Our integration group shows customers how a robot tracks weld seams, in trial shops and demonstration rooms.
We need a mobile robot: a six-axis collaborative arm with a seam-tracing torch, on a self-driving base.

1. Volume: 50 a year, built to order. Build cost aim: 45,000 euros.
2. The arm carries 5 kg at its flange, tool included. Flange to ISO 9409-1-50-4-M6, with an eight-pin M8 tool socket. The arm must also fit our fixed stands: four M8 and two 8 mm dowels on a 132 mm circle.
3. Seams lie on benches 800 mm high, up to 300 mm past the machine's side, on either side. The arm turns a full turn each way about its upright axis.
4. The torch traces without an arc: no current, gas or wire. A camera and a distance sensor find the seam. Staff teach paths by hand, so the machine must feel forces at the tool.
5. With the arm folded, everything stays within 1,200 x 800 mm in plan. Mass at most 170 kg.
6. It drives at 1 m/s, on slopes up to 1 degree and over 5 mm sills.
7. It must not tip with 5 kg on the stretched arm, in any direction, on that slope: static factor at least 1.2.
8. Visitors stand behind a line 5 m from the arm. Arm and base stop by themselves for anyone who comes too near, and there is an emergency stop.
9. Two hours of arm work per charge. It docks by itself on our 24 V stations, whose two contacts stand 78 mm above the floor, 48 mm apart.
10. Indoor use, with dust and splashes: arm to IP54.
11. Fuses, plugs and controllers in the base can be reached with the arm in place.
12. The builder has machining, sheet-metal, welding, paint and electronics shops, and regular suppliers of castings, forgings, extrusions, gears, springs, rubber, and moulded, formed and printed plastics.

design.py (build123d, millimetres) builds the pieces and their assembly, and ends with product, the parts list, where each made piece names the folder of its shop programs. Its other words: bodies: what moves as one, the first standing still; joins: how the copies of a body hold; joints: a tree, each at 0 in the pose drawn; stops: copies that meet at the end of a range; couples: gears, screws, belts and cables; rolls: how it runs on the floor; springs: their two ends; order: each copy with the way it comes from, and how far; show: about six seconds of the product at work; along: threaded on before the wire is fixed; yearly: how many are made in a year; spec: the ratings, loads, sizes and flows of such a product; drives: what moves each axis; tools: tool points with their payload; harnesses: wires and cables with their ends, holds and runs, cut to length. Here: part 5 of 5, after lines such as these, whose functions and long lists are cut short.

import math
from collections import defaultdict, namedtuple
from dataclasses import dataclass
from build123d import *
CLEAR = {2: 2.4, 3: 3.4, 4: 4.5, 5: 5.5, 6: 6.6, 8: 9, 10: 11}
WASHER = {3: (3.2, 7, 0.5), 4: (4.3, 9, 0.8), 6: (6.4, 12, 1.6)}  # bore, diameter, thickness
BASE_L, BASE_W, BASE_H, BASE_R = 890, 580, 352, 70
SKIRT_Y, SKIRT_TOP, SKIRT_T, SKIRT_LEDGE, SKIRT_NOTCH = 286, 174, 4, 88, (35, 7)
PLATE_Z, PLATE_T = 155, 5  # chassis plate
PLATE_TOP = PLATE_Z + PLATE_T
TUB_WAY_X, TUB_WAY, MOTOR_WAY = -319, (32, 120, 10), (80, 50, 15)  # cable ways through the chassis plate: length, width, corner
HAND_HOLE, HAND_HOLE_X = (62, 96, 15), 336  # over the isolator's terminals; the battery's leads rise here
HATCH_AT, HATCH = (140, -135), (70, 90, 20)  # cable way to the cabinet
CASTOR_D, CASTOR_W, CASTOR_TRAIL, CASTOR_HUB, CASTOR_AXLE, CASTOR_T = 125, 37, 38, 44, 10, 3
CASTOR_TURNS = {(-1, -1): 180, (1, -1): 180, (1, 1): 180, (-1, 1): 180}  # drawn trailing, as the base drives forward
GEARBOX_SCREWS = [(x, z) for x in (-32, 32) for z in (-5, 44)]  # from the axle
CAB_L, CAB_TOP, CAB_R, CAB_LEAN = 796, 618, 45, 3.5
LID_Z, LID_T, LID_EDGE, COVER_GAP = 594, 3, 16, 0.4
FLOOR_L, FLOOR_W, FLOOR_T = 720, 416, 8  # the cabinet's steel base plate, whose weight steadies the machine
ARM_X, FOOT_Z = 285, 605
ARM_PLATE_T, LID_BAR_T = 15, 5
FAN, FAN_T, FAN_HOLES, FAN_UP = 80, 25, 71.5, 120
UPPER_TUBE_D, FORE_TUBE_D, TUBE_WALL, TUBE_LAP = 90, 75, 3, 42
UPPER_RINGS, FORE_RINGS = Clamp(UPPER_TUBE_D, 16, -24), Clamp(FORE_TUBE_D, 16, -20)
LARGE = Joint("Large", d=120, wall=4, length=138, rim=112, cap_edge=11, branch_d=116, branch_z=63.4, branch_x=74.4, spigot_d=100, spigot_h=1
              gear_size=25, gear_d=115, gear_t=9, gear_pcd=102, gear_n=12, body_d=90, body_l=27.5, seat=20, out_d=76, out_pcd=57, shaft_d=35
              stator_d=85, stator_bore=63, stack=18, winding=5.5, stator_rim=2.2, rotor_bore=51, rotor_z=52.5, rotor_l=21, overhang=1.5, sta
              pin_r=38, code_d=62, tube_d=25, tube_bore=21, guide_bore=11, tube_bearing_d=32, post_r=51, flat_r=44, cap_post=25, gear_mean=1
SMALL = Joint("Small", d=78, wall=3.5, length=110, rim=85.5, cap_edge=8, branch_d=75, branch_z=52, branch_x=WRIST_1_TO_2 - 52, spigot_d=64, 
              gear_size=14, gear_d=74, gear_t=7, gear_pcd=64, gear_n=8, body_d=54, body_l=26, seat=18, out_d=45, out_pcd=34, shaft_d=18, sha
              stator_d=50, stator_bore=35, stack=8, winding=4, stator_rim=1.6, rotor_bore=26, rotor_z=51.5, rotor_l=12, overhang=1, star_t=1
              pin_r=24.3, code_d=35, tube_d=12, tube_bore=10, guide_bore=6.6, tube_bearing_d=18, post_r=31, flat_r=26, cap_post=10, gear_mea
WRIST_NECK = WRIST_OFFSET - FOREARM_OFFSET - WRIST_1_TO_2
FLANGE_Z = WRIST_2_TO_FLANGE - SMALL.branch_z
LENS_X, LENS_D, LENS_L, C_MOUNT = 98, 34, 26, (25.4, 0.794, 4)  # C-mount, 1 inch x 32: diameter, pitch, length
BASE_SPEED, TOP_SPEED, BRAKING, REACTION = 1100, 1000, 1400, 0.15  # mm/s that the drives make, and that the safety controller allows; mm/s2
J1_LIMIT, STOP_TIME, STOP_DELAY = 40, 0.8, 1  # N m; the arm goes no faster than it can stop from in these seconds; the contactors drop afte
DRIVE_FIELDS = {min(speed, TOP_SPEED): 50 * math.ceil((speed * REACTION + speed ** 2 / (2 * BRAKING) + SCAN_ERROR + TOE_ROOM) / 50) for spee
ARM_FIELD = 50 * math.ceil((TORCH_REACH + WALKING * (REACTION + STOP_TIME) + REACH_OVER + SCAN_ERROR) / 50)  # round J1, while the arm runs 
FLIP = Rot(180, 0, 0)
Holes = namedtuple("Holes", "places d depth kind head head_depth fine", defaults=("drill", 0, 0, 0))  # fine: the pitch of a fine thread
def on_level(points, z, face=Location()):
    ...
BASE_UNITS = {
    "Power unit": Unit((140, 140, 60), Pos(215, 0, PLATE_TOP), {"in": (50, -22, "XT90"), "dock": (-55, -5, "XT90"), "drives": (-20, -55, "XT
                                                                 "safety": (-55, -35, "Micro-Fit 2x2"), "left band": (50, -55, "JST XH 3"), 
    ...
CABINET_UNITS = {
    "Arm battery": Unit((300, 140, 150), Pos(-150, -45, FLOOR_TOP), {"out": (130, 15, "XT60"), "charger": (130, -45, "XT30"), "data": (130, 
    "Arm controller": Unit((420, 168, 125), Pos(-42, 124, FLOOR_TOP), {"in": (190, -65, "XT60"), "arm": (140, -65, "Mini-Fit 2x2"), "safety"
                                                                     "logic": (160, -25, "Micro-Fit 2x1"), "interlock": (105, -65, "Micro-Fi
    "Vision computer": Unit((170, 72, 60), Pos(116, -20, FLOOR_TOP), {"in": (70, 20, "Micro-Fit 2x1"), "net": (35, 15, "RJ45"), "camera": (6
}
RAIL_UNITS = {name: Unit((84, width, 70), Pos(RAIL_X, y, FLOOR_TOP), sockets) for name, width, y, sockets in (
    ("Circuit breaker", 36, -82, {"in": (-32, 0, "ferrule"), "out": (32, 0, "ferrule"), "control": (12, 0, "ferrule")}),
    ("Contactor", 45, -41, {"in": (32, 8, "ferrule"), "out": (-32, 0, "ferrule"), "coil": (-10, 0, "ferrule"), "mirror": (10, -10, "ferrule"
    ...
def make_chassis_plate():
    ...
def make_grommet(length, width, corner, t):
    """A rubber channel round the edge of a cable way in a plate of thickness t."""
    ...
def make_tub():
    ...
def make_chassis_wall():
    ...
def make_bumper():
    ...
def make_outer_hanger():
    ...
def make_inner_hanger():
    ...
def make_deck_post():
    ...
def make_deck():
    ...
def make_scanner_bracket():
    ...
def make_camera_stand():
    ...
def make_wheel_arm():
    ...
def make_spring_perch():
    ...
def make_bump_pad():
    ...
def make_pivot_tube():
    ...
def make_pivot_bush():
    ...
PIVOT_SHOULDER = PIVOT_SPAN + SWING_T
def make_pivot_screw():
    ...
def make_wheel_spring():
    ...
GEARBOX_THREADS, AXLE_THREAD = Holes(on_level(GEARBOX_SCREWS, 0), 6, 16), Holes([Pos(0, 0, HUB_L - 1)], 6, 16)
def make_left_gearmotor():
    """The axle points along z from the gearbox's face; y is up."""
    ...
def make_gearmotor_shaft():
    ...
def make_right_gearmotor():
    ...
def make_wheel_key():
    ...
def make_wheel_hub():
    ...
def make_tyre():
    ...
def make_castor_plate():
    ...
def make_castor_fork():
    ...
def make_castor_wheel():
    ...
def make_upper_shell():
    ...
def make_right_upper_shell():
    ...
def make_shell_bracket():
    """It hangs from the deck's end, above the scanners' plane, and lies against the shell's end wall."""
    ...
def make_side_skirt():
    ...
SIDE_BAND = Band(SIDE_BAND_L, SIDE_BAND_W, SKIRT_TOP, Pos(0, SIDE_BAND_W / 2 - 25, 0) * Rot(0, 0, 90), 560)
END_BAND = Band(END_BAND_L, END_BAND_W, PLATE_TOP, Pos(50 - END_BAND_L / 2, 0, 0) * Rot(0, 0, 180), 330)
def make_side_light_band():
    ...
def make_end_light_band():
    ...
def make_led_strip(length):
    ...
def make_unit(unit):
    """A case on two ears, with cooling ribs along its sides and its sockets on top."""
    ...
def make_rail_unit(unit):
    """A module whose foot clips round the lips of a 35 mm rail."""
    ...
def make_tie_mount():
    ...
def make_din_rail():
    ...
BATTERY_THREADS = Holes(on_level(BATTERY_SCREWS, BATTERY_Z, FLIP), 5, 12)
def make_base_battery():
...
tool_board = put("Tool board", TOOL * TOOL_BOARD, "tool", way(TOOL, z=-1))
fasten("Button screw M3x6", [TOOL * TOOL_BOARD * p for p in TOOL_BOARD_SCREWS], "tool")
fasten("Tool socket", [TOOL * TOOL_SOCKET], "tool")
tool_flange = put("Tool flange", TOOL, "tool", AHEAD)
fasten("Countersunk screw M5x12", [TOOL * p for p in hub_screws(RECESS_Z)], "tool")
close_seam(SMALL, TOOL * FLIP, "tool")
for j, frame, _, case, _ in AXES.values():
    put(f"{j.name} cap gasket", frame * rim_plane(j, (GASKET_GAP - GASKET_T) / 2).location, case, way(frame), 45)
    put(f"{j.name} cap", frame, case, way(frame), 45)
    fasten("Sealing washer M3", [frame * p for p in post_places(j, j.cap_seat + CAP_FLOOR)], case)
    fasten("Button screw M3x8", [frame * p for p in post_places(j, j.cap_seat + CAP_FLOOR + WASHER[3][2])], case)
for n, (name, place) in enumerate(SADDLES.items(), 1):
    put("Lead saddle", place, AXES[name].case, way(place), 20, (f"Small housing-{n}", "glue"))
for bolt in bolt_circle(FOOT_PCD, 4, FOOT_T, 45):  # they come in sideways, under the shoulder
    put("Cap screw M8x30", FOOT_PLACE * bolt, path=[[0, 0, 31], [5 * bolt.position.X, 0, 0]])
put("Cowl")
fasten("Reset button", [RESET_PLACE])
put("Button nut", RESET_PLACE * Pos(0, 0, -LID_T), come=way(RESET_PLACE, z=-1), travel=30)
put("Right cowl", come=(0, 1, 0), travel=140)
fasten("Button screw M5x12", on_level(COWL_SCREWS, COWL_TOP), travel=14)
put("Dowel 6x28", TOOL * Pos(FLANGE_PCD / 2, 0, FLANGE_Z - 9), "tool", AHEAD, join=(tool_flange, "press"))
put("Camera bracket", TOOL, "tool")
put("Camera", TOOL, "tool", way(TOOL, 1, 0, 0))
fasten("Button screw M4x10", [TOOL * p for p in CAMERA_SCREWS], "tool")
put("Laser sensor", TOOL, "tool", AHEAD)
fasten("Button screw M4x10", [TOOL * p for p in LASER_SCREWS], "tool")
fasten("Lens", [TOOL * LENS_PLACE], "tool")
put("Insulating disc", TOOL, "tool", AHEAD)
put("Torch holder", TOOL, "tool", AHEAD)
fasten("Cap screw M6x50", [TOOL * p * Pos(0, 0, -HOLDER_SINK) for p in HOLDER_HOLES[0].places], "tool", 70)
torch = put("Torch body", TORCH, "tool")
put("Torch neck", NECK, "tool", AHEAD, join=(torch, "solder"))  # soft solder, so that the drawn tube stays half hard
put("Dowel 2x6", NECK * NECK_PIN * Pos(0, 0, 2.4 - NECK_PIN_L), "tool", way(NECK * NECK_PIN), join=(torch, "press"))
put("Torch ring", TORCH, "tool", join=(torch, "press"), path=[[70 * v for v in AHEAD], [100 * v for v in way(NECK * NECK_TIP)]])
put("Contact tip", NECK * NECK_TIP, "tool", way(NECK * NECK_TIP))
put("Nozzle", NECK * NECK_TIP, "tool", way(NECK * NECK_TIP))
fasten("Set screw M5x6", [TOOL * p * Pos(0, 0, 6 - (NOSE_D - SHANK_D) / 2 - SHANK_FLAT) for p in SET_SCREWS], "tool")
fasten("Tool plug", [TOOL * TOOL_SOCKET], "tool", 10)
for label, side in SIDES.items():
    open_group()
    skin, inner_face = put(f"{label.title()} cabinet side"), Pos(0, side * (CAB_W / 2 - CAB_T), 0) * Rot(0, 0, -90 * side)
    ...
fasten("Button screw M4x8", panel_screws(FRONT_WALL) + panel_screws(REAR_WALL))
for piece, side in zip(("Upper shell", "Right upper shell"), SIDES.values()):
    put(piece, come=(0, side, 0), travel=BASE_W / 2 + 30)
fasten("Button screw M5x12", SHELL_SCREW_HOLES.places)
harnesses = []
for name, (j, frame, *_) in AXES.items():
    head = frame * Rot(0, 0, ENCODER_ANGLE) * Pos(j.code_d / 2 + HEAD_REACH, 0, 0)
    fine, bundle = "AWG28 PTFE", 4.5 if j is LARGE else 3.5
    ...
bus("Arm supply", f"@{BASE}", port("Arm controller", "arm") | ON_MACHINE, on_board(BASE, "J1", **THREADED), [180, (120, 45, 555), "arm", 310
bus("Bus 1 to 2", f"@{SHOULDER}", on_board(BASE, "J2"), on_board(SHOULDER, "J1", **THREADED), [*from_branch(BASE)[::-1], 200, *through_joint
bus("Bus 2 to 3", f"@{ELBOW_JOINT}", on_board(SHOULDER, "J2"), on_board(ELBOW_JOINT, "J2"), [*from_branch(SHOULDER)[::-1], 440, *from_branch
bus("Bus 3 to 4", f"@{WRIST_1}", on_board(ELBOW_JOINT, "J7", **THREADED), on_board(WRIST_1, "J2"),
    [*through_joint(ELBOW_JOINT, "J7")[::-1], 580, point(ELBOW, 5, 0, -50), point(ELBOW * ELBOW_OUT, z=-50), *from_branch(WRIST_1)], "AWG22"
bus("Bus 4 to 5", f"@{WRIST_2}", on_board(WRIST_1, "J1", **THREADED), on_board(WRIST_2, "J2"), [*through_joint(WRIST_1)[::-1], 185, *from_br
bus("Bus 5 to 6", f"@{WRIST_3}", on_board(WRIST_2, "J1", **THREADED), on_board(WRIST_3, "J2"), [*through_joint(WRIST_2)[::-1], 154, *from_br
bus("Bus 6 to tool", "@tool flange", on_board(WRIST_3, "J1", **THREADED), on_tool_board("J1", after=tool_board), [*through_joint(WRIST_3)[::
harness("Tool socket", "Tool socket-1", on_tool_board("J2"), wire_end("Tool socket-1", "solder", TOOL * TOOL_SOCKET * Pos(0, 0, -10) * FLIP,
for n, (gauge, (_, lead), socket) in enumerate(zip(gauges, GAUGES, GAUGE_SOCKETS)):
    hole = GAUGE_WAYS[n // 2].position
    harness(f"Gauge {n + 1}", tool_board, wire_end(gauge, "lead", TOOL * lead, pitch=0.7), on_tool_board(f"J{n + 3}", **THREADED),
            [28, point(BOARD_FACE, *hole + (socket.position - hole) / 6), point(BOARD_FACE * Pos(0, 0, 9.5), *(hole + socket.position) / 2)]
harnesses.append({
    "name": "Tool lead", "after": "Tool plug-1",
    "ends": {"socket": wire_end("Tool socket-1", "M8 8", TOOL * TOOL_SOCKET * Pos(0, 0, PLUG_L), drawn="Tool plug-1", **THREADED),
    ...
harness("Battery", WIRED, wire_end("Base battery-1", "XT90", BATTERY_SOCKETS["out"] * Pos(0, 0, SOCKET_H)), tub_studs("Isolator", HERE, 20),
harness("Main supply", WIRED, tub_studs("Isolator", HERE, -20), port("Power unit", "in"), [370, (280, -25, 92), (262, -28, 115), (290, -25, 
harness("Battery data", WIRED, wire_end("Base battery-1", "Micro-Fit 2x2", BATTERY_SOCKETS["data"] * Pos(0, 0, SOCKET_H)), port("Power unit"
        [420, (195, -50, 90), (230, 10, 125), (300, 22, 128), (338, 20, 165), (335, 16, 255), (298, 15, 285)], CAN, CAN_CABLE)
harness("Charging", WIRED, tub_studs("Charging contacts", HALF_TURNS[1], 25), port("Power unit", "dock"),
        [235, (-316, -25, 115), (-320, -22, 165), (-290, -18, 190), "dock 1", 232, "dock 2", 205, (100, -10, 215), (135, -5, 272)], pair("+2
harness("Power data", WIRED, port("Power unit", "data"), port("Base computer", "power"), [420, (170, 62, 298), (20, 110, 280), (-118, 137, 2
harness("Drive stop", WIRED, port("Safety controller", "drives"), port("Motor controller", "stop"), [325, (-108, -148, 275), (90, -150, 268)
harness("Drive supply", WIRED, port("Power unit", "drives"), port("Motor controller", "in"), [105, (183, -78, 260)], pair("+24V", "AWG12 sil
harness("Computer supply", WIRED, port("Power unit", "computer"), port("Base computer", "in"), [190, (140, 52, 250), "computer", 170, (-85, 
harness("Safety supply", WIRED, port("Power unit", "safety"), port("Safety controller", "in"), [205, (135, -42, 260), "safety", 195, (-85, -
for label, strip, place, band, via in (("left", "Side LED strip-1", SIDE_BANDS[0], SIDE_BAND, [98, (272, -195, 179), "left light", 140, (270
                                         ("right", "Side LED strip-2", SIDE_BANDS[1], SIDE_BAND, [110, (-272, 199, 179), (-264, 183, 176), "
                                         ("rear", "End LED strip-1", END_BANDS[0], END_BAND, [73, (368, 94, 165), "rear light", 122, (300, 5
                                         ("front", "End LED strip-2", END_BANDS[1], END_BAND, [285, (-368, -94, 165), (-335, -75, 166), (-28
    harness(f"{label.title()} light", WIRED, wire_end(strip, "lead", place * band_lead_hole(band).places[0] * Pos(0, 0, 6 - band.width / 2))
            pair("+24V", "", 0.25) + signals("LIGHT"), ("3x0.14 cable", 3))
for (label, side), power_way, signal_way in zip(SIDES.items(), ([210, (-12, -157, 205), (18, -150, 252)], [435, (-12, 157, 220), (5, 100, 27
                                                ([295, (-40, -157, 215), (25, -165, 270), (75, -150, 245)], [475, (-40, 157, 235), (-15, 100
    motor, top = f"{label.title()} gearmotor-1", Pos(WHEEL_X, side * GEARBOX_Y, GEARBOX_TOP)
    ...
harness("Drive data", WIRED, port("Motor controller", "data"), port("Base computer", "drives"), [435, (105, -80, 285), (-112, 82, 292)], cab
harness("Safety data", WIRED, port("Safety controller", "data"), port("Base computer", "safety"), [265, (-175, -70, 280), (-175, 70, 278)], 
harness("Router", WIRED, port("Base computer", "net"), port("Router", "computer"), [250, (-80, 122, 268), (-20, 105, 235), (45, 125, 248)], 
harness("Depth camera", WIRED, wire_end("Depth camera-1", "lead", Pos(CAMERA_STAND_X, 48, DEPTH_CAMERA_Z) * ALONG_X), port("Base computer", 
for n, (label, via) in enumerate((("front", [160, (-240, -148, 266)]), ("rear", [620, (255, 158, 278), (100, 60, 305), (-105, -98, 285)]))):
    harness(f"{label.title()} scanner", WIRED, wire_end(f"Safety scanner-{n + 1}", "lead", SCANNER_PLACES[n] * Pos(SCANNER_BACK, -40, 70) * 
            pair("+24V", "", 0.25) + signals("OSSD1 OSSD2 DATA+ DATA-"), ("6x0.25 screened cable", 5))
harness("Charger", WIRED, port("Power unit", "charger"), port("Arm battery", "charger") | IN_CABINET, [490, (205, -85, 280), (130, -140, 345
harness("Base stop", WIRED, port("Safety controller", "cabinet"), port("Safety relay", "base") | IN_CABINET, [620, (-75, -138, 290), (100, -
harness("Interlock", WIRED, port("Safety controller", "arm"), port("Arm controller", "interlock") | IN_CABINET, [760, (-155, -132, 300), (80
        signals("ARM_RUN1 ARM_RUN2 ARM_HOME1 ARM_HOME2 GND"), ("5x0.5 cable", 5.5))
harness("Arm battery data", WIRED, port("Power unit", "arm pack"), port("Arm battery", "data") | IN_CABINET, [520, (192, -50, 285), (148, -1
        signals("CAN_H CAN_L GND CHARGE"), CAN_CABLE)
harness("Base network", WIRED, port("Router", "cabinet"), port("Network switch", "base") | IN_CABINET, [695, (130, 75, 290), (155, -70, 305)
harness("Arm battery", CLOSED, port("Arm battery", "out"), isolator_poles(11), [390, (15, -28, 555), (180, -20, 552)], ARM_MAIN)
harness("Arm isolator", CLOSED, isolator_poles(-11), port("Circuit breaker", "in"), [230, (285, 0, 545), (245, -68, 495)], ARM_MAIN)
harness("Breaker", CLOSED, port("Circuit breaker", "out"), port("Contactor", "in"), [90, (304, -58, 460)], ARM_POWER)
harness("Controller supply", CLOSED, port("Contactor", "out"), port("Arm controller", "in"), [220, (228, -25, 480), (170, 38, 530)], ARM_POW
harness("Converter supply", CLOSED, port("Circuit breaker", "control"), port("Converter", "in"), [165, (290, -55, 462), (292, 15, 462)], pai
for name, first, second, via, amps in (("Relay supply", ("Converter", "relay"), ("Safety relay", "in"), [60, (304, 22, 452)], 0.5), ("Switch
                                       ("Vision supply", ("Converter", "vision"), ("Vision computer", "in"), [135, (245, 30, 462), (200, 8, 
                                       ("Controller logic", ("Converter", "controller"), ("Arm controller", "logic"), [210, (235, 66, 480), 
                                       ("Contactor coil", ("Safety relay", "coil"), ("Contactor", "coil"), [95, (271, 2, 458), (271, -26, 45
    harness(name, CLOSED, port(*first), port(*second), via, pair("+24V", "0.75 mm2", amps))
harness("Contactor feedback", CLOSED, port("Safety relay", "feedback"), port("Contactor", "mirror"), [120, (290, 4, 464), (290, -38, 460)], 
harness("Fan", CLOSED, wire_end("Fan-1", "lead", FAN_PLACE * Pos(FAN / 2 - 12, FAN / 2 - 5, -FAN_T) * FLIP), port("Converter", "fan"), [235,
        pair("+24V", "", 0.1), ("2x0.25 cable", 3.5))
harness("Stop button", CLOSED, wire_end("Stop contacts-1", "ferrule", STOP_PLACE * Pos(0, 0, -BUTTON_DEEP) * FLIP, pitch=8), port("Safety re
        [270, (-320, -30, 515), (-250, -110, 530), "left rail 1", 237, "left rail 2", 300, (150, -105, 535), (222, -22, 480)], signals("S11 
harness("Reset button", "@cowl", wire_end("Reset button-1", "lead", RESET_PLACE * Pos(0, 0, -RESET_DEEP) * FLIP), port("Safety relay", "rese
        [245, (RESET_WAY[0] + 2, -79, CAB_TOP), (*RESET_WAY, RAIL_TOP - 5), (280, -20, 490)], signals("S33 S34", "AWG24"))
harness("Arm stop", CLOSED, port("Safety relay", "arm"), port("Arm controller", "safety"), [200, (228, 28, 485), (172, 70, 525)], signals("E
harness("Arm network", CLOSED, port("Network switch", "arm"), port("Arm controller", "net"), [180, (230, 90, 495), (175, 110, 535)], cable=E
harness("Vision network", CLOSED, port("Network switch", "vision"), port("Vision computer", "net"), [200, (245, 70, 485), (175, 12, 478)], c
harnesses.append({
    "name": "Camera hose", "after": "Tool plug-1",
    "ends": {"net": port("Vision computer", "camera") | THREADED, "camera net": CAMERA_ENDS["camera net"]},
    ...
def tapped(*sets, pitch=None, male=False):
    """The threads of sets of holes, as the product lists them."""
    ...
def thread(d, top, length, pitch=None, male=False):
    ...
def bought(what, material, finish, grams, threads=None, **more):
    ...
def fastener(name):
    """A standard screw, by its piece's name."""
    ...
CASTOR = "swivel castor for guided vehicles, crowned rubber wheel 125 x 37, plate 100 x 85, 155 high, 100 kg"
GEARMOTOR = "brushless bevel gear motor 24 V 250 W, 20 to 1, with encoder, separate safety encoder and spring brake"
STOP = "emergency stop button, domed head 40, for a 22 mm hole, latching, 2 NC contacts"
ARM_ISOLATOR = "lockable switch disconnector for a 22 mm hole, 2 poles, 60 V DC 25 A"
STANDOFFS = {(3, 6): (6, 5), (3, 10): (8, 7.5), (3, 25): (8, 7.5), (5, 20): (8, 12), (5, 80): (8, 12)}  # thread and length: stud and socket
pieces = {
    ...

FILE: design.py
    "Brake solenoid": bought("tubular brake solenoid 12 V 2 W, M8 nose, pin extended by its spring", "steel", "zinc steel", 8, thread(8, 0, SOLENOID_THREAD, male=True)),
    "Brake pin": bought("tubular brake solenoid 12 V 2 W, M8 nose, pin extended by its spring", "hardened steel", "bright steel", 1.5),
    "Gap pad": bought("self-adhesive thermal gap pad 26 x 13 x 2.5, 3 W/m K, insulating", "silicone", "grey rubber", 2.5),
    "Strain gauge": bought("foil strain gauge, half bridge 2 x 1000 ohms, 8 x 3.6, matched to aluminium, with three leads", "plastic", "#b8742a plastic", 0.1),
    "Tool socket": bought("M8 panel socket, 8 pins, mounting thread M8 x 1, with a seal in its shoulder", "brass", "nickel", 6, thread(8, 0, 10, SOCKET_PITCH, True) + thread(8, 9, 6, SOCKET_PITCH, True)),
    "Tool plug": bought("M8 cable plug, 8 pins", "plastic", "black plastic", 6, thread(8, 10, 7, SOCKET_PITCH)),
    "Camera": bought("industrial camera 24 V 5 W, Ethernet, C-mount, with lamp and plugs", "aluminium", "#14201c paint", 190, tapped(CAMERA_THREADS) + tapped(Holes([LENS_PLACE], C_MOUNT[0], C_MOUNT[2] + 1), pitch=C_MOUNT[1])),
    "Lens": bought("C-mount lens 16 mm, with iris and focus rings", "aluminium", "black paint", 55, thread(C_MOUNT[0], 0, C_MOUNT[2], C_MOUNT[1], True)),
    "Laser sensor": bought("laser distance sensor 24 V 1 W", "plastic", "#14201c plastic", 45, tapped(LASER_THREADS)),
    "Left gearmotor": bought(GEARMOTOR, "aluminium and steel", "black paint", 3700, tapped(GEARBOX_THREADS)),
    "Right gearmotor": bought(GEARMOTOR, "aluminium and steel", "black paint", 3700, tapped(GEARBOX_THREADS._replace(places=on_level(GEARBOX_SCREWS, 0, FLIP)))),
    "Gearmotor shaft": bought(GEARMOTOR, "steel", "bright steel", 270, tapped(AXLE_THREAD)),
    "Wheel key": bought("parallel key DIN 6885 B 5 x 5 x 25", "steel", "bright steel", 5),
    "Tyre": bought("polyurethane tyre ring 135 x 40, bore 110", "polyurethane", "#3f9fd8 plastic", 230),
    "Wheel washer": bought("large washer ISO 7094 M6, 22 x 2", "steel", "zinc steel", 5),
    "Lock washer M6": bought("spring lock washer M6, DIN 127 B, 6.1 x 11.8 x 1.6", "zinc steel", "zinc steel", 0.9),
    "Slot nut M5": bought("T-slot nut for profile, slot 8, M5, drop-in with ball, steel", "mild steel", "zinc steel", 14.3, thread(5, 1.2, 7.6)),
    **{f"{name} grommet": bought(f"rubber grommet strip for a {t} mm edge, {length} long", "rubber EPDM", "black rubber", grams)
       for name, t, length, grams in (("Tub", PLATE_T, 287, 8), ("Battery", PLATE_T, 290, 8), ("Motor", PLATE_T, 235, 7), ("Hatch", FLOOR_T, 286, 10), ("Arm", ARM_PLATE_T, 198, 9))},
    "Pivot screw": bought("shoulder screw ISO 7379 12 x 90, M10", "steel", "blackened steel", 105, thread(10, -PIVOT_SHOULDER, 16, male=True)),
    "Pivot bush": bought("flanged composite bush 12 x 14 x 12, flange 20", "bronze", "bronze", 5),
    "Castor plate": bought(CASTOR, "zinc steel", "blackened steel", 304),
    "Castor fork": bought(CASTOR, "zinc steel", "blackened steel", 430),
    "Castor wheel": bought(CASTOR, "rubber", "#33373a plastic", 376),
    "Base battery": bought("lithium battery 24 V 40 Ah with protection, thermistor, slow 40 A fuse and CAN port, slide-in case with M5 inserts", "plastic", "black plastic", 7500, tapped(BATTERY_THREADS)),
    "Isolator": bought("battery isolator switch 48 V 63 A", "plastic", "dark grey plastic", 250, tapped(TUB_UNIT_THREADS)),
    "Charging contacts": bought("docking charge contacts 24 V 30 A with relay, dead until docked", "plastic", "dark grey plastic", 300, tapped(TUB_UNIT_THREADS)),
    "Power unit": bought("power distribution unit 24 V 40 A, 80 A for 5 s, with fuses, two drive contactors, dock input with 25 A fuse, switched charger outlet, light driver, two CAN ports and USB", "aluminium", "aluminium", 900),
    "Motor controller": bought("two-channel brushless motor controller 24 V 2 x 30 A with brake outputs, ramp stop input and two-channel safe torque off", "aluminium", "black paint", 450),
    "Safety controller": bought(f"safety controller 24 V 6 W with two speed inputs, drive stop outputs and two-channel interlock, set to a top speed of {TOP_SPEED} mm/s and to fields of {', '.join(f'{mm} mm at {v} mm/s' for v, mm in DRIVE_FIELDS.items())} "
                                f"and {ARM_FIELD} mm round the working arm", "plastic", "yellow plastic", 350),
    "Base computer": bought("fanless navigation computer 24 V 35 W with gyro and a PoE port", "aluminium", "dark grey paint", 700),
    "Router": bought("wireless router, powered over Ethernet, 5 W", "plastic", "white plastic", 150),
    "Safety scanner": bought("safety laser scanner 270 degrees, protective range 5.5 m, 80 ms, 24 V 6 W", "aluminium", "black plastic", 1200, tapped(SCANNER_THREADS)),
    "Depth camera": bought("stereo depth camera, USB 5 V", "aluminium", "black paint", 260, tapped(DEPTH_CAMERA_THREADS)),
    "Side LED strip": bought("sealed LED strip 24 V 5 W, 560 long, self-adhesive", "plastic", "white plastic", 50),
    "End LED strip": bought("sealed LED strip 24 V 3 W, 330 long, self-adhesive", "plastic", "white plastic", 30),
    "Tie mount": bought("self-adhesive mount for cable ties, 19 x 19", "pa6", "white plastic", 0.8),
    **dict.fromkeys(("Skirt spacer", "Lid spacer"), bought("aluminium spacer 5.3 x 12 x 10", "aluminium", "aluminium", 2.5)),
    "Arm battery": bought("lithium battery 48 V 25 Ah with protection, thermistor, 20 A fuse, CAN port and 24 V charger with enable input", "plastic", "#24406e plastic", 11000),
    "Arm controller": bought("cobot controller 48 V DC 570 W with separate 24 V logic supply, brake clamp, terminated RS-485 port, slow 6.3 A output fuse, and safety board with safeguard input and "
                             f"safe home output, set to {STOP_TIME} s stopping time and {J1_LIMIT} N m on J1", "aluminium", "light grey paint", 4300),
    "Vision computer": bought("fanless vision computer 24 V 40 W", "aluminium", "dark grey paint", 900),
    "Mounting rail": bought("top hat rail EN 60715 35 x 7.5 x 250", "steel", "zinc steel", 90),
    "Circuit breaker": bought("rail clip circuit breaker, 2 poles, 60 V DC 16 A", "plastic", "light grey plastic", 240),
    "Contactor": bought("rail clip safety contactor 48 V DC 25 A, coil 24 V, with mirror contact", "plastic", "grey plastic", 480),
    "Safety relay": bought(f"rail clip safety relay 24 V, two channels, manual reset, feedback loop, instant and {STOP_DELAY} s delayed outputs", "plastic", "yellow plastic", 260),
    "Converter": bought("rail clip DC converter 48 V to 24 V 120 W, five outputs with 2 A fuses", "aluminium", "aluminium", 500),
    "Network switch": bought("rail clip Ethernet switch 24 V 3 W", "plastic", "dark grey plastic", 180),
    "Fan": bought("filter fan 80 x 25, 24 V 2 W, with M4 inserts", "plastic", "black plastic", 85, tapped(Holes(FAN_SCREWS, 4, FAN_T))),
    "Hose gland": bought("swivel elbow conduit gland M32, 0 to 90 degrees, for corrugated hose 30", "pa6", "black plastic", 38, thread(32, 0, 12, 1.5, True)),
    "Gland nut": bought("gland lock nut M32 x 1.5", "pa6", "black plastic", 6, thread(32, 6, 6, 1.5)),
    "Stop button": bought(STOP, "pa6", "grey plastic", 14, thread(BUTTON_D, 0, BUTTON_NECK, 1.5, True)),
    "Stop button head": bought(STOP, "pa6", "#b3203f plastic", 14),
    "Stop contacts": bought(STOP, "pa6", "grey plastic", 28),
    "Arm isolator": bought(ARM_ISOLATOR, "pa6", "#b3203f plastic", 35, thread(BUTTON_D, 0, BUTTON_NECK, 1.5, True)),
    "Arm isolator contacts": bought(ARM_ISOLATOR, "pa6", "grey plastic", 110),
    "Reset button": bought("push button 22 mm, 1 NO, 24 V", "pa6", "black plastic", 20, thread(BUTTON_D, 0, BUTTON_NECK, 1.5, True)),
    "Button nut": bought("panel nut M22 x 1.5", "pa6", "grey plastic", 4, thread(BUTTON_D, 0, 6, 1.5)),
    **{f"Standoff M{d}x{length}": bought(f"hexagon standoff M{d} x {length}, male and female", "steel", "zinc steel", round(0.018 * d * d * length, 1), thread(d, 0, stud, male=True) + thread(d, length, socket))
       for (d, length), (stud, socket) in STANDOFFS.items()},
}

pieces |= {name: fastener(name) for name in places if name not in pieces}
pieces["Set screw M5x6"]["finish"] = "bright steel"


def copies(piece, shape):
    return [place * shape for place in places[piece]]


if __name__ == "__main__":
    assembly = Compound(children=[
        *copies("Chassis plate", make_chassis_plate()),  # Chassis plate
        *copies("Tub", make_tub()),  # Tub
        *copies("Chassis wall", make_chassis_wall()),  # Chassis wall
        *copies("Bumper", make_bumper()),  # Bumper
        *copies("Inner hanger", make_inner_hanger()),  # Inner hanger
        *copies("Outer hanger", make_outer_hanger()),  # Outer hanger
        *copies("Wheel arm", make_wheel_arm()),  # Wheel arm
        *copies("Pivot tube", make_pivot_tube()),  # Pivot tube
        *copies("Spring perch", make_spring_perch()),  # Spring perch
        *copies("Pivot bush", make_pivot_bush()),  # Pivot bush
        *copies("Left gearmotor", make_left_gearmotor()),  # Left gearmotor
        *copies("Gearmotor shaft", make_gearmotor_shaft()),  # Gearmotor shaft
        *copies("Countersunk screw M6x20", make_sunk_screw(6, 20)),  # Countersunk screw M6x20
        *copies("Wheel key", make_wheel_key()),  # Wheel key
        *copies("Wheel hub", make_wheel_hub()),  # Wheel hub
        *copies("Tyre", make_tyre()),  # Tyre
        *copies("Wheel washer", make_sleeve(6.6, 22, 2)),  # Wheel washer
        *copies("Cap screw M6x16", make_cap_screw(6, 16)),  # Cap screw M6x16
        *copies("Pivot screw", make_pivot_screw()),  # Pivot screw
        *copies("Wheel spring", make_wheel_spring()),  # Wheel spring
        *copies("Hexagon bolt M8x100", make_hexagon_bolt(8, 100)),  # Hexagon bolt M8x100
        *copies("Lock nut M8", make_nut(8, 13, 6.8, 2.4)),  # Lock nut M8
        *copies("Right gearmotor", make_right_gearmotor()),  # Right gearmotor
        *copies("Castor plate", make_castor_plate()),  # Castor plate
        *copies("Castor fork", make_castor_fork()),  # Castor fork
        *copies("Castor wheel", make_castor_wheel()),  # Castor wheel
        *copies("Cap screw M8x20", make_cap_screw(8, 20)),  # Cap screw M8x20
        *copies("Isolator", make_isolator()),  # Isolator
        *copies("Button screw M5x12", make_button_screw(5, 12)),  # Button screw M5x12
        *copies("Charging contacts", make_charging_contacts()),  # Charging contacts
        *copies("Base battery", make_base_battery()),  # Base battery
        *copies("Button screw M5x8", make_button_screw(5, 8)),  # Button screw M5x8
        *copies("Power unit", make_unit(BASE_UNITS["Power unit"])),  # Power unit
        *copies("Motor controller", make_unit(BASE_UNITS["Motor controller"])),  # Motor controller
        *copies("Safety controller", make_unit(BASE_UNITS["Safety controller"])),  # Safety controller
        *copies("Base computer", make_unit(BASE_UNITS["Base computer"])),  # Base computer
        *copies("Router", make_unit(BASE_UNITS["Router"])),  # Router
        *copies("Scanner bracket", make_scanner_bracket()),  # Scanner bracket
        *copies("Safety scanner", make_scanner()),  # Safety scanner
        *copies("Camera stand", make_camera_stand()),  # Camera stand
        *copies("Depth camera", make_depth_camera()),  # Depth camera
        *copies("Deck post", make_deck_post()),  # Deck post
        *copies("Cap screw M10x25", make_cap_screw(10, 25)),  # Cap screw M10x25
        *copies("Tie mount", make_tie_mount()),  # Tie mount
        *copies("Skirt spacer", make_sleeve(5.3, 12, SKIRT_TOP - SKIRT_T - PLATE_TOP)),  # Skirt spacer
        *copies("Side skirt", make_side_skirt()),  # Side skirt
        *copies("Button screw M5x20", make_button_screw(5, 20)),  # Button screw M5x20
        *copies("Side LED strip", make_led_strip(SIDE_BAND.strip)),  # Side LED strip
        *copies("Side light band", make_side_light_band()),  # Side light band
        *copies("End LED strip", make_led_strip(END_BAND.strip)),  # End LED strip
        *copies("End light band", make_end_light_band()),  # End light band
        *copies("Deck", make_deck()),  # Deck
        *copies("Countersunk screw M6x16", make_sunk_screw(6, 16)),  # Countersunk screw M6x16
        *copies("Upper shell", make_upper_shell()),  # Upper shell
        *copies("Right upper shell", make_right_upper_shell()),  # Right upper shell
        *copies("Shell bracket", make_shell_bracket()),  # Shell bracket
        *copies("Cabinet floor", make_cabinet_floor()),  # Cabinet floor
        *copies("Frame post", make_frame_post()),  # Frame post
        *copies("Arm battery", make_unit(CABINET_UNITS["Arm battery"])),  # Arm battery
        *copies("Button screw M5x10", make_button_screw(5, 10)),  # Button screw M5x10
        *copies("Arm controller", make_unit(CABINET_UNITS["Arm controller"])),  # Arm controller
        *copies("Vision computer", make_unit(CABINET_UNITS["Vision computer"])),  # Vision computer
        *copies("Mounting rail", make_din_rail()),  # Mounting rail
        *copies("Washer M4", make_sleeve(*WASHER[4])),  # Washer M4
        *copies("Circuit breaker", make_rail_unit(RAIL_UNITS["Circuit breaker"])),  # Circuit breaker
        *copies("Contactor", make_rail_unit(RAIL_UNITS["Contactor"])),  # Contactor
        *copies("Safety relay", make_rail_unit(RAIL_UNITS["Safety relay"])),  # Safety relay
        *copies("Converter", make_rail_unit(RAIL_UNITS["Converter"])),  # Converter
        *copies("Network switch", make_rail_unit(RAIL_UNITS["Network switch"])),  # Network switch
        *copies("Cap screw M10x35", make_cap_screw(10, 35)),  # Cap screw M10x35
        *copies("Rear panel", make_rear_panel()),  # Rear panel
        *copies("Clinch nut M4", make_clinch_nut(4)),  # Clinch nut M4
        *copies("Hose gland", make_hose_gland()),  # Hose gland
        *copies("Gland nut", make_gland_nut()),  # Gland nut
        *copies("Front panel", make_front_panel()),  # Front panel
        *copies("Fan", make_fan()),  # Fan
        *copies("Button screw M4x10", make_button_screw(4, 10)),  # Button screw M4x10
        *copies("Frame rail", make_frame_rail()),  # Frame rail
        *copies("Arm plate", make_arm_plate()),  # Arm plate
        *copies("Cap screw M8x75", make_cap_screw(8, 75)),  # Cap screw M8x75
        *copies("Lid bar", make_lid_bar()),  # Lid bar
        *copies("Cap screw M8x65", make_cap_screw(8, 65)),  # Cap screw M8x65
        *copies("Dowel 8x20", make_dowel(8, 20)),  # Dowel 8x20
        *copies("Foot", make_foot()),  # Foot
        *copies("Cap screw M8x30", make_cap_screw(8, 30)),  # Cap screw M8x30
        *copies("Standoff M5x20", make_standoff(5, 20, *STANDOFFS[5, 20])),  # Standoff M5x20
        *copies("Standoff M5x80", make_standoff(5, 80, *STANDOFFS[5, 80])),  # Standoff M5x80
        *copies("Lid", make_lid()),  # Lid
        *copies("Stop button", make_stop_body()),  # Stop button
        *copies("Stop button head", make_stop_head()),  # Stop button head
        *copies("Button nut", make_button_nut()),  # Button nut
        *copies("Stop contacts", make_stop_contacts()),  # Stop contacts
        *copies("Lid handle", make_lid_handle()),  # Lid handle
        *copies("Button screw M5x16", make_button_screw(5, 16)),  # Button screw M5x16
        *copies("Cowl", make_cowl()),  # Cowl
        *copies("Reset button", make_reset_button()),  # Reset button
        *copies("Large housing", make_housing(LARGE)),  # Large housing
        *copies("Large stator", make_stator(LARGE)),  # Large stator
        *copies("Large wave generator", make_wave_generator(LARGE)),  # Large wave generator
        *copies("Large flexspline", make_flexspline(LARGE)),  # Large flexspline
        *copies("Large circular spline", make_circular_spline(LARGE)),  # Large circular spline
        *copies("Large output bearing outer ring", make_bearing_outer_ring(LARGE)),  # Large output bearing outer ring
        *copies("Large crossed rollers", make_crossed_rollers(LARGE)),  # Large crossed rollers
        *copies("Large output bearing inner ring", make_bearing_inner_ring(LARGE)),  # Large output bearing inner ring
        *copies("Large input bearing", make_input_bearing(LARGE)),  # Large input bearing
        *copies("Cap screw M4x16", make_cap_screw(4, 16)),  # Cap screw M4x16
        *copies("Large rotor hub", make_rotor_hub(LARGE)),  # Large rotor hub
        *copies("Large rotor", make_rotor(LARGE)),  # Large rotor
        *copies("Large friction ring", make_friction_ring(LARGE)),  # Large friction ring
        *copies("Large brake star", make_brake_star(LARGE)),  # Large brake star
        *copies("Large spring washer", make_spring_washer(LARGE)),  # Large spring washer
        *copies("Large motor encoder ring", make_motor_code_ring(LARGE)),  # Large motor encoder ring
        *copies("Cap screw M3x35", make_cap_screw(3, 35)),  # Cap screw M3x35
        *copies("Large output flange", make_output_flange(LARGE)),  # Large output flange
        *copies("Large cable tube", make_cable_tube(LARGE)),  # Large cable tube
        *copies("Large sliding ring", make_sliding_ring(LARGE)),  # Large sliding ring
        *copies("Cap screw M4x12", make_cap_screw(4, 12)),  # Cap screw M4x12
        *copies("Large mounting plate", make_mounting_plate(LARGE)),  # Large mounting plate
        *copies("Large tube bearing outer ring", make_tube_bearing_outer(LARGE)),  # Large tube bearing outer ring
        *copies("Large tube bearing inner ring", make_tube_bearing_inner(LARGE)),  # Large tube bearing inner ring
        *copies("Large motor encoder head", make_read_head(LARGE, 2)),  # Large motor encoder head
        *copies("Large output encoder head", make_read_head(LARGE, CLEAR[2])),  # Large output encoder head
        *copies("Cap screw M2x10", make_cap_screw(2, 10)),  # Cap screw M2x10
        *copies("Brake solenoid", make_solenoid()),  # Brake solenoid
        *copies("Brake pin", make_brake_pin()),  # Brake pin
        *copies("Standoff M3x10", make_standoff(3, 10, *STANDOFFS[3, 10])),  # Standoff M3x10
        *copies("Large output encoder ring", make_output_code_ring(LARGE)),  # Large output encoder ring
        *copies("Large drive board", make_drive_board(LARGE)),  # Large drive board
        *copies("Standoff M3x25", make_standoff(3, 25, *STANDOFFS[3, 25])),  # Standoff M3x25
        *copies("Countersunk screw M4x16", make_sunk_screw(4, 16)),  # Countersunk screw M4x16
        *copies("Large seam band", make_seam_band(LARGE)),  # Large seam band
        *copies("Upper arm tube", make_link_tube(UPPER_TUBE_D, UPPER_TUBE_L)),  # Upper arm tube
        *copies("Upper arm hose clamp", make_hose_clamp(UPPER_RINGS)),  # Upper arm hose clamp
        *copies("Nut M8", make_nut(8, 13, 6.8)),  # Nut M8
        *copies("Lock nut M4", make_nut(4, 7, 3.2, 1.8)),  # Lock nut M4
        *copies("Cap screw M4x25", make_cap_screw(4, 25)),  # Cap screw M4x25
        *copies("Upper arm collar", make_upper_arm_collar()),  # Upper arm collar
        *copies("Elbow", make_elbow()),  # Elbow
        *copies("Forearm tube", make_link_tube(FORE_TUBE_D, FORE_TUBE_L)),  # Forearm tube
        *copies("Lead saddle", make_lead_saddle()),  # Lead saddle
        *copies("Forearm hose clamp", make_hose_clamp(FORE_RINGS)),  # Forearm hose clamp
        *copies("Forearm collar", make_forearm_collar()),  # Forearm collar
        *copies("Countersunk screw M3x10", make_sunk_screw(3, 10)),  # Countersunk screw M3x10
        *copies("Small seam band", make_seam_band(SMALL)),  # Small seam band
        *copies("Small housing", make_housing(SMALL)),  # Small housing
        *copies("Small stator", make_stator(SMALL)),  # Small stator
        *copies("Small wave generator", make_wave_generator(SMALL)),  # Small wave generator
        *copies("Small flexspline", make_flexspline(SMALL)),  # Small flexspline
        *copies("Small circular spline", make_circular_spline(SMALL)),  # Small circular spline
        *copies("Small output bearing outer ring", make_bearing_outer_ring(SMALL)),  # Small output bearing outer ring
        *copies("Small crossed rollers", make_crossed_rollers(SMALL)),  # Small crossed rollers
        *copies("Small output bearing inner ring", make_bearing_inner_ring(SMALL)),  # Small output bearing inner ring
        *copies("Small input bearing", make_input_bearing(SMALL)),  # Small input bearing
        *copies("Cap screw M3x12", make_cap_screw(3, 12)),  # Cap screw M3x12
        *copies("Small rotor hub", make_rotor_hub(SMALL)),  # Small rotor hub
        *copies("Small rotor", make_rotor(SMALL)),  # Small rotor
        *copies("Small friction ring", make_friction_ring(SMALL)),  # Small friction ring
        *copies("Small brake star", make_brake_star(SMALL)),  # Small brake star
        *copies("Small spring washer", make_spring_washer(SMALL)),  # Small spring washer
        *copies("Small motor encoder ring", make_motor_code_ring(SMALL)),  # Small motor encoder ring
        *copies("Cap screw M3x25", make_cap_screw(3, 25)),  # Cap screw M3x25
        *copies("Wrist 1 flange", make_output_flange(SMALL, WRIST_NECK)),  # Wrist 1 flange
        *copies("Small cable tube", make_cable_tube(SMALL)),  # Small cable tube
        *copies("Small sliding ring", make_sliding_ring(SMALL)),  # Small sliding ring
        *copies("Cap screw M3x14", make_cap_screw(3, 14)),  # Cap screw M3x14
        *copies("Small mounting plate", make_mounting_plate(SMALL)),  # Small mounting plate
        *copies("Small tube bearing outer ring", make_tube_bearing_outer(SMALL)),  # Small tube bearing outer ring
        *copies("Small tube bearing inner ring", make_tube_bearing_inner(SMALL)),  # Small tube bearing inner ring
        *copies("Small motor encoder head", make_read_head(SMALL, 2)),  # Small motor encoder head
        *copies("Small output encoder head", make_read_head(SMALL, CLEAR[2])),  # Small output encoder head
        *copies("Small output encoder ring", make_output_code_ring(SMALL)),  # Small output encoder ring
        *copies("Small drive board", make_drive_board(SMALL)),  # Small drive board
        *copies("Small output flange", make_output_flange(SMALL)),  # Small output flange
        *copies("Cap screw M3x10", make_cap_screw(3, 10)),  # Cap screw M3x10
        *copies("Tool housing", make_tool_housing()),  # Tool housing
        *copies("Flexure", make_flexure()),  # Flexure
        *copies("Strain gauge", make_strain_gauge()),  # Strain gauge
        *copies("Standoff M3x6", make_standoff(3, 6, *STANDOFFS[3, 6])),  # Standoff M3x6
        *copies("Button screw M3x10", make_button_screw(3, 10)),  # Button screw M3x10
        *copies("Tool board", make_tool_board()),  # Tool board
        *copies("Button screw M3x6", make_button_screw(3, 6)),  # Button screw M3x6
        *copies("Countersunk screw M5x12", make_sunk_screw(5, 12)),  # Countersunk screw M5x12
        *copies("Tool socket", make_tool_socket()),  # Tool socket
        *copies("Tool flange", make_tool_flange()),  # Tool flange
        *copies("Large wire guide", make_wire_guide(LARGE)),  # Large wire guide
        *copies("Small wire guide", make_wire_guide(SMALL)),  # Small wire guide
        *copies("Large cap gasket", make_cap_gasket(LARGE)),  # Large cap gasket
        *copies("Large cap", make_cap(LARGE)),  # Large cap
        *copies("Button screw M3x8", make_button_screw(3, 8)),  # Button screw M3x8
        *copies("Small cap gasket", make_cap_gasket(SMALL)),  # Small cap gasket
        *copies("Small cap", make_cap(SMALL)),  # Small cap
        *copies("Dowel 6x28", make_dowel(6, 28)),  # Dowel 6x28
        *copies("Insulating disc", make_insulating_disc()),  # Insulating disc
        *copies("Camera bracket", make_camera_bracket()),  # Camera bracket
        *copies("Laser sensor", make_laser_sensor()),  # Laser sensor
        *copies("Camera", make_camera()),  # Camera
        *copies("Lens", make_lens()),  # Lens

        *copies("Torch holder", make_torch_holder()),  # Torch holder
        *copies("Cap screw M6x50", make_cap_screw(6, 50)),  # Cap screw M6x50
        *copies("Torch body", make_torch_body()),  # Torch body
        *copies("Torch neck", make_torch_neck()),  # Torch neck
        *copies("Torch ring", make_torch_ring()),  # Torch ring
        *copies("Contact tip", make_contact_tip()),  # Contact tip
        *copies("Nozzle", make_nozzle()),  # Nozzle
        *copies("Set screw M5x6", make_set_screw(5, 6)),  # Set screw M5x6
        *copies("Tool plug", make_tool_plug()),  # Tool plug
        *copies("Left cabinet side", make_left_cabinet_side()),  # Left cabinet side
        *copies("Right cabinet side", make_right_cabinet_side()),  # Right cabinet side
        *copies("Side stiffener", make_side_stiffener()),  # Side stiffener
        *copies("Lid bearer", make_lid_bearer()),  # Lid bearer
        *copies("Slot nut M5", make_slot_nut_nut()),  # Slot nut M5
        *copies("Tub grommet", make_grommet(*TUB_WAY, PLATE_T)),  # Tub grommet
        *copies("Motor grommet", make_grommet(*MOTOR_WAY, PLATE_T)),  # Motor grommet
        *copies("Hatch grommet", make_grommet(*HATCH, FLOOR_T)),  # Hatch grommet
        *copies("Arm grommet", make_grommet(*ARM_WAY, ARM_PLATE_T)),  # Arm grommet
        *copies("Clinch nut M5", make_clinch_nut(5)),  # Clinch nut M5
        *copies("Clinch nut M6", make_clinch_nut(6)),  # Clinch nut M6
        *copies("Thin nut M8", make_nut(8, 13, 4)),  # Thin nut M8
        *copies("Nut M10", make_nut(10, 16, 8.4)),  # Nut M10
        *copies("Sealing washer M3", make_sleeve(*WASHER[3])),  # Sealing washer M3
        *copies("Washer M6", make_sleeve(*WASHER[6])),  # Washer M6
        *copies("Lock washer M6", make_sleeve(6.1, 11.8, WASHER[6][2])),  # Lock washer M6
        *copies("Button screw M4x8", make_button_screw(4, 8)),  # Button screw M4x8
        *copies("Cap screw M8x25", make_cap_screw(8, 25)),  # Cap screw M8x25
        *copies("Bump pad", make_bump_pad()),  # Bump pad
        *copies("Battery grommet", make_grommet(*HAND_HOLE, PLATE_T)),  # Battery grommet
        *copies("Arm isolator", make_arm_isolator()),  # Arm isolator
        *copies("Arm isolator contacts", make_arm_isolator_contacts()),  # Arm isolator contacts
        *copies("Rear lid", make_rear_lid()),  # Rear lid
        *copies("Lid spacer", make_sleeve(5.3, 12, CAB_TOP - LID_T - FOOT_Z)),  # Lid spacer
        *copies("Button screw M5x25", make_button_screw(5, 25)),  # Button screw M5x25
        *copies("Right cowl", make_right_cowl()),  # Right cowl
        *copies("Large thrust plate", make_thrust_plate(LARGE)),  # Large thrust plate
        *copies("Small thrust plate", make_thrust_plate(SMALL)),  # Small thrust plate
        *copies("Large wire bush", make_wire_bush(LARGE)),  # Large wire bush
        *copies("Small wire bush", make_wire_bush(SMALL)),  # Small wire bush
        *copies("Large wire post", make_wire_post(LARGE)),  # Large wire post
        *copies("Small wire post", make_wire_post(SMALL)),  # Small wire post
        *copies("Heat bridge", make_heat_bridge()),  # Heat bridge
        *copies("Gap pad", make_gap_pad()),  # Gap pad
        *copies("Dowel 3x8", make_dowel(3, 8)),  # Dowel 3x8
        *copies("Dowel 2x6", make_dowel(2, NECK_PIN_L)),  # Dowel 2x6
    ])

TRAILING = {f"castor swivel {n}": (360 - swivel) % 360 - 180 for n, swivel in enumerate(CASTOR_TURNS.values(), 1)}


def driven(distance):
    return {"roll": distance, **TRAILING, **{f"castor wheel {n}": -round(math.degrees(2 * distance / CASTOR_D)) for n in range(1, 5)}}


product = {
    "name": "Mobile manipulator: six-axis cobot with a torch on an autonomous base",
    "yearly": 50,
    "pieces": pieces,
    "bodies": dict(bodies),
    "joins": joins,
    "joints": sorted(joints, key=lambda joint: joint["name"] not in AXES),
    "stops": stops,
    "springs": springs,
    "couples": couples,
    "drives": drives,
    "tools": [{"on": "Tool flange-1", "at": point(TOOL, z=FLANGE_Z), "payload_kg": 5}],
    "rolls": {"along": [-1, 0, 0], "wheels": [["left wheel", "Tyre-1"], ["right wheel", "Tyre-2"]]},
    "harnesses": harnesses,
    "order": order,
    "show": [{"move": driven(80), "seconds": 0.7},
             {"move": driven(500), "seconds": 1.1},
             {"move": dict(zip(AXES, (75, 25, -45, -10, 0, 0))), "seconds": 1.3},
             {"move": dict(zip(AXES, (85, 42, -62, -45, -25, -40))), "seconds": 0.7},
             {"move": dict(zip(AXES, (125, 42, -62, -45, 20, -5))), "seconds": 1.6, "steady": True},
             {"move": dict(zip(AXES, (90, 20, -40, 0, 0, 0))), "seconds": 0.6},
             {"move": dict.fromkeys(AXES, 0), "seconds": 1.0}],
    # The mass is an estimate: base 68 kg, cabinet 42 kg and its steel floor 18 kg, arm 20.6 kg and tool 1.4 kg.
    "spec": {"size": [None, BASE_W, None], "grams": 150000, "volts": 48, "mates": [["Tool flange-1", "PCD 50"], ["Foot-1", "PCD 132"]]},
}
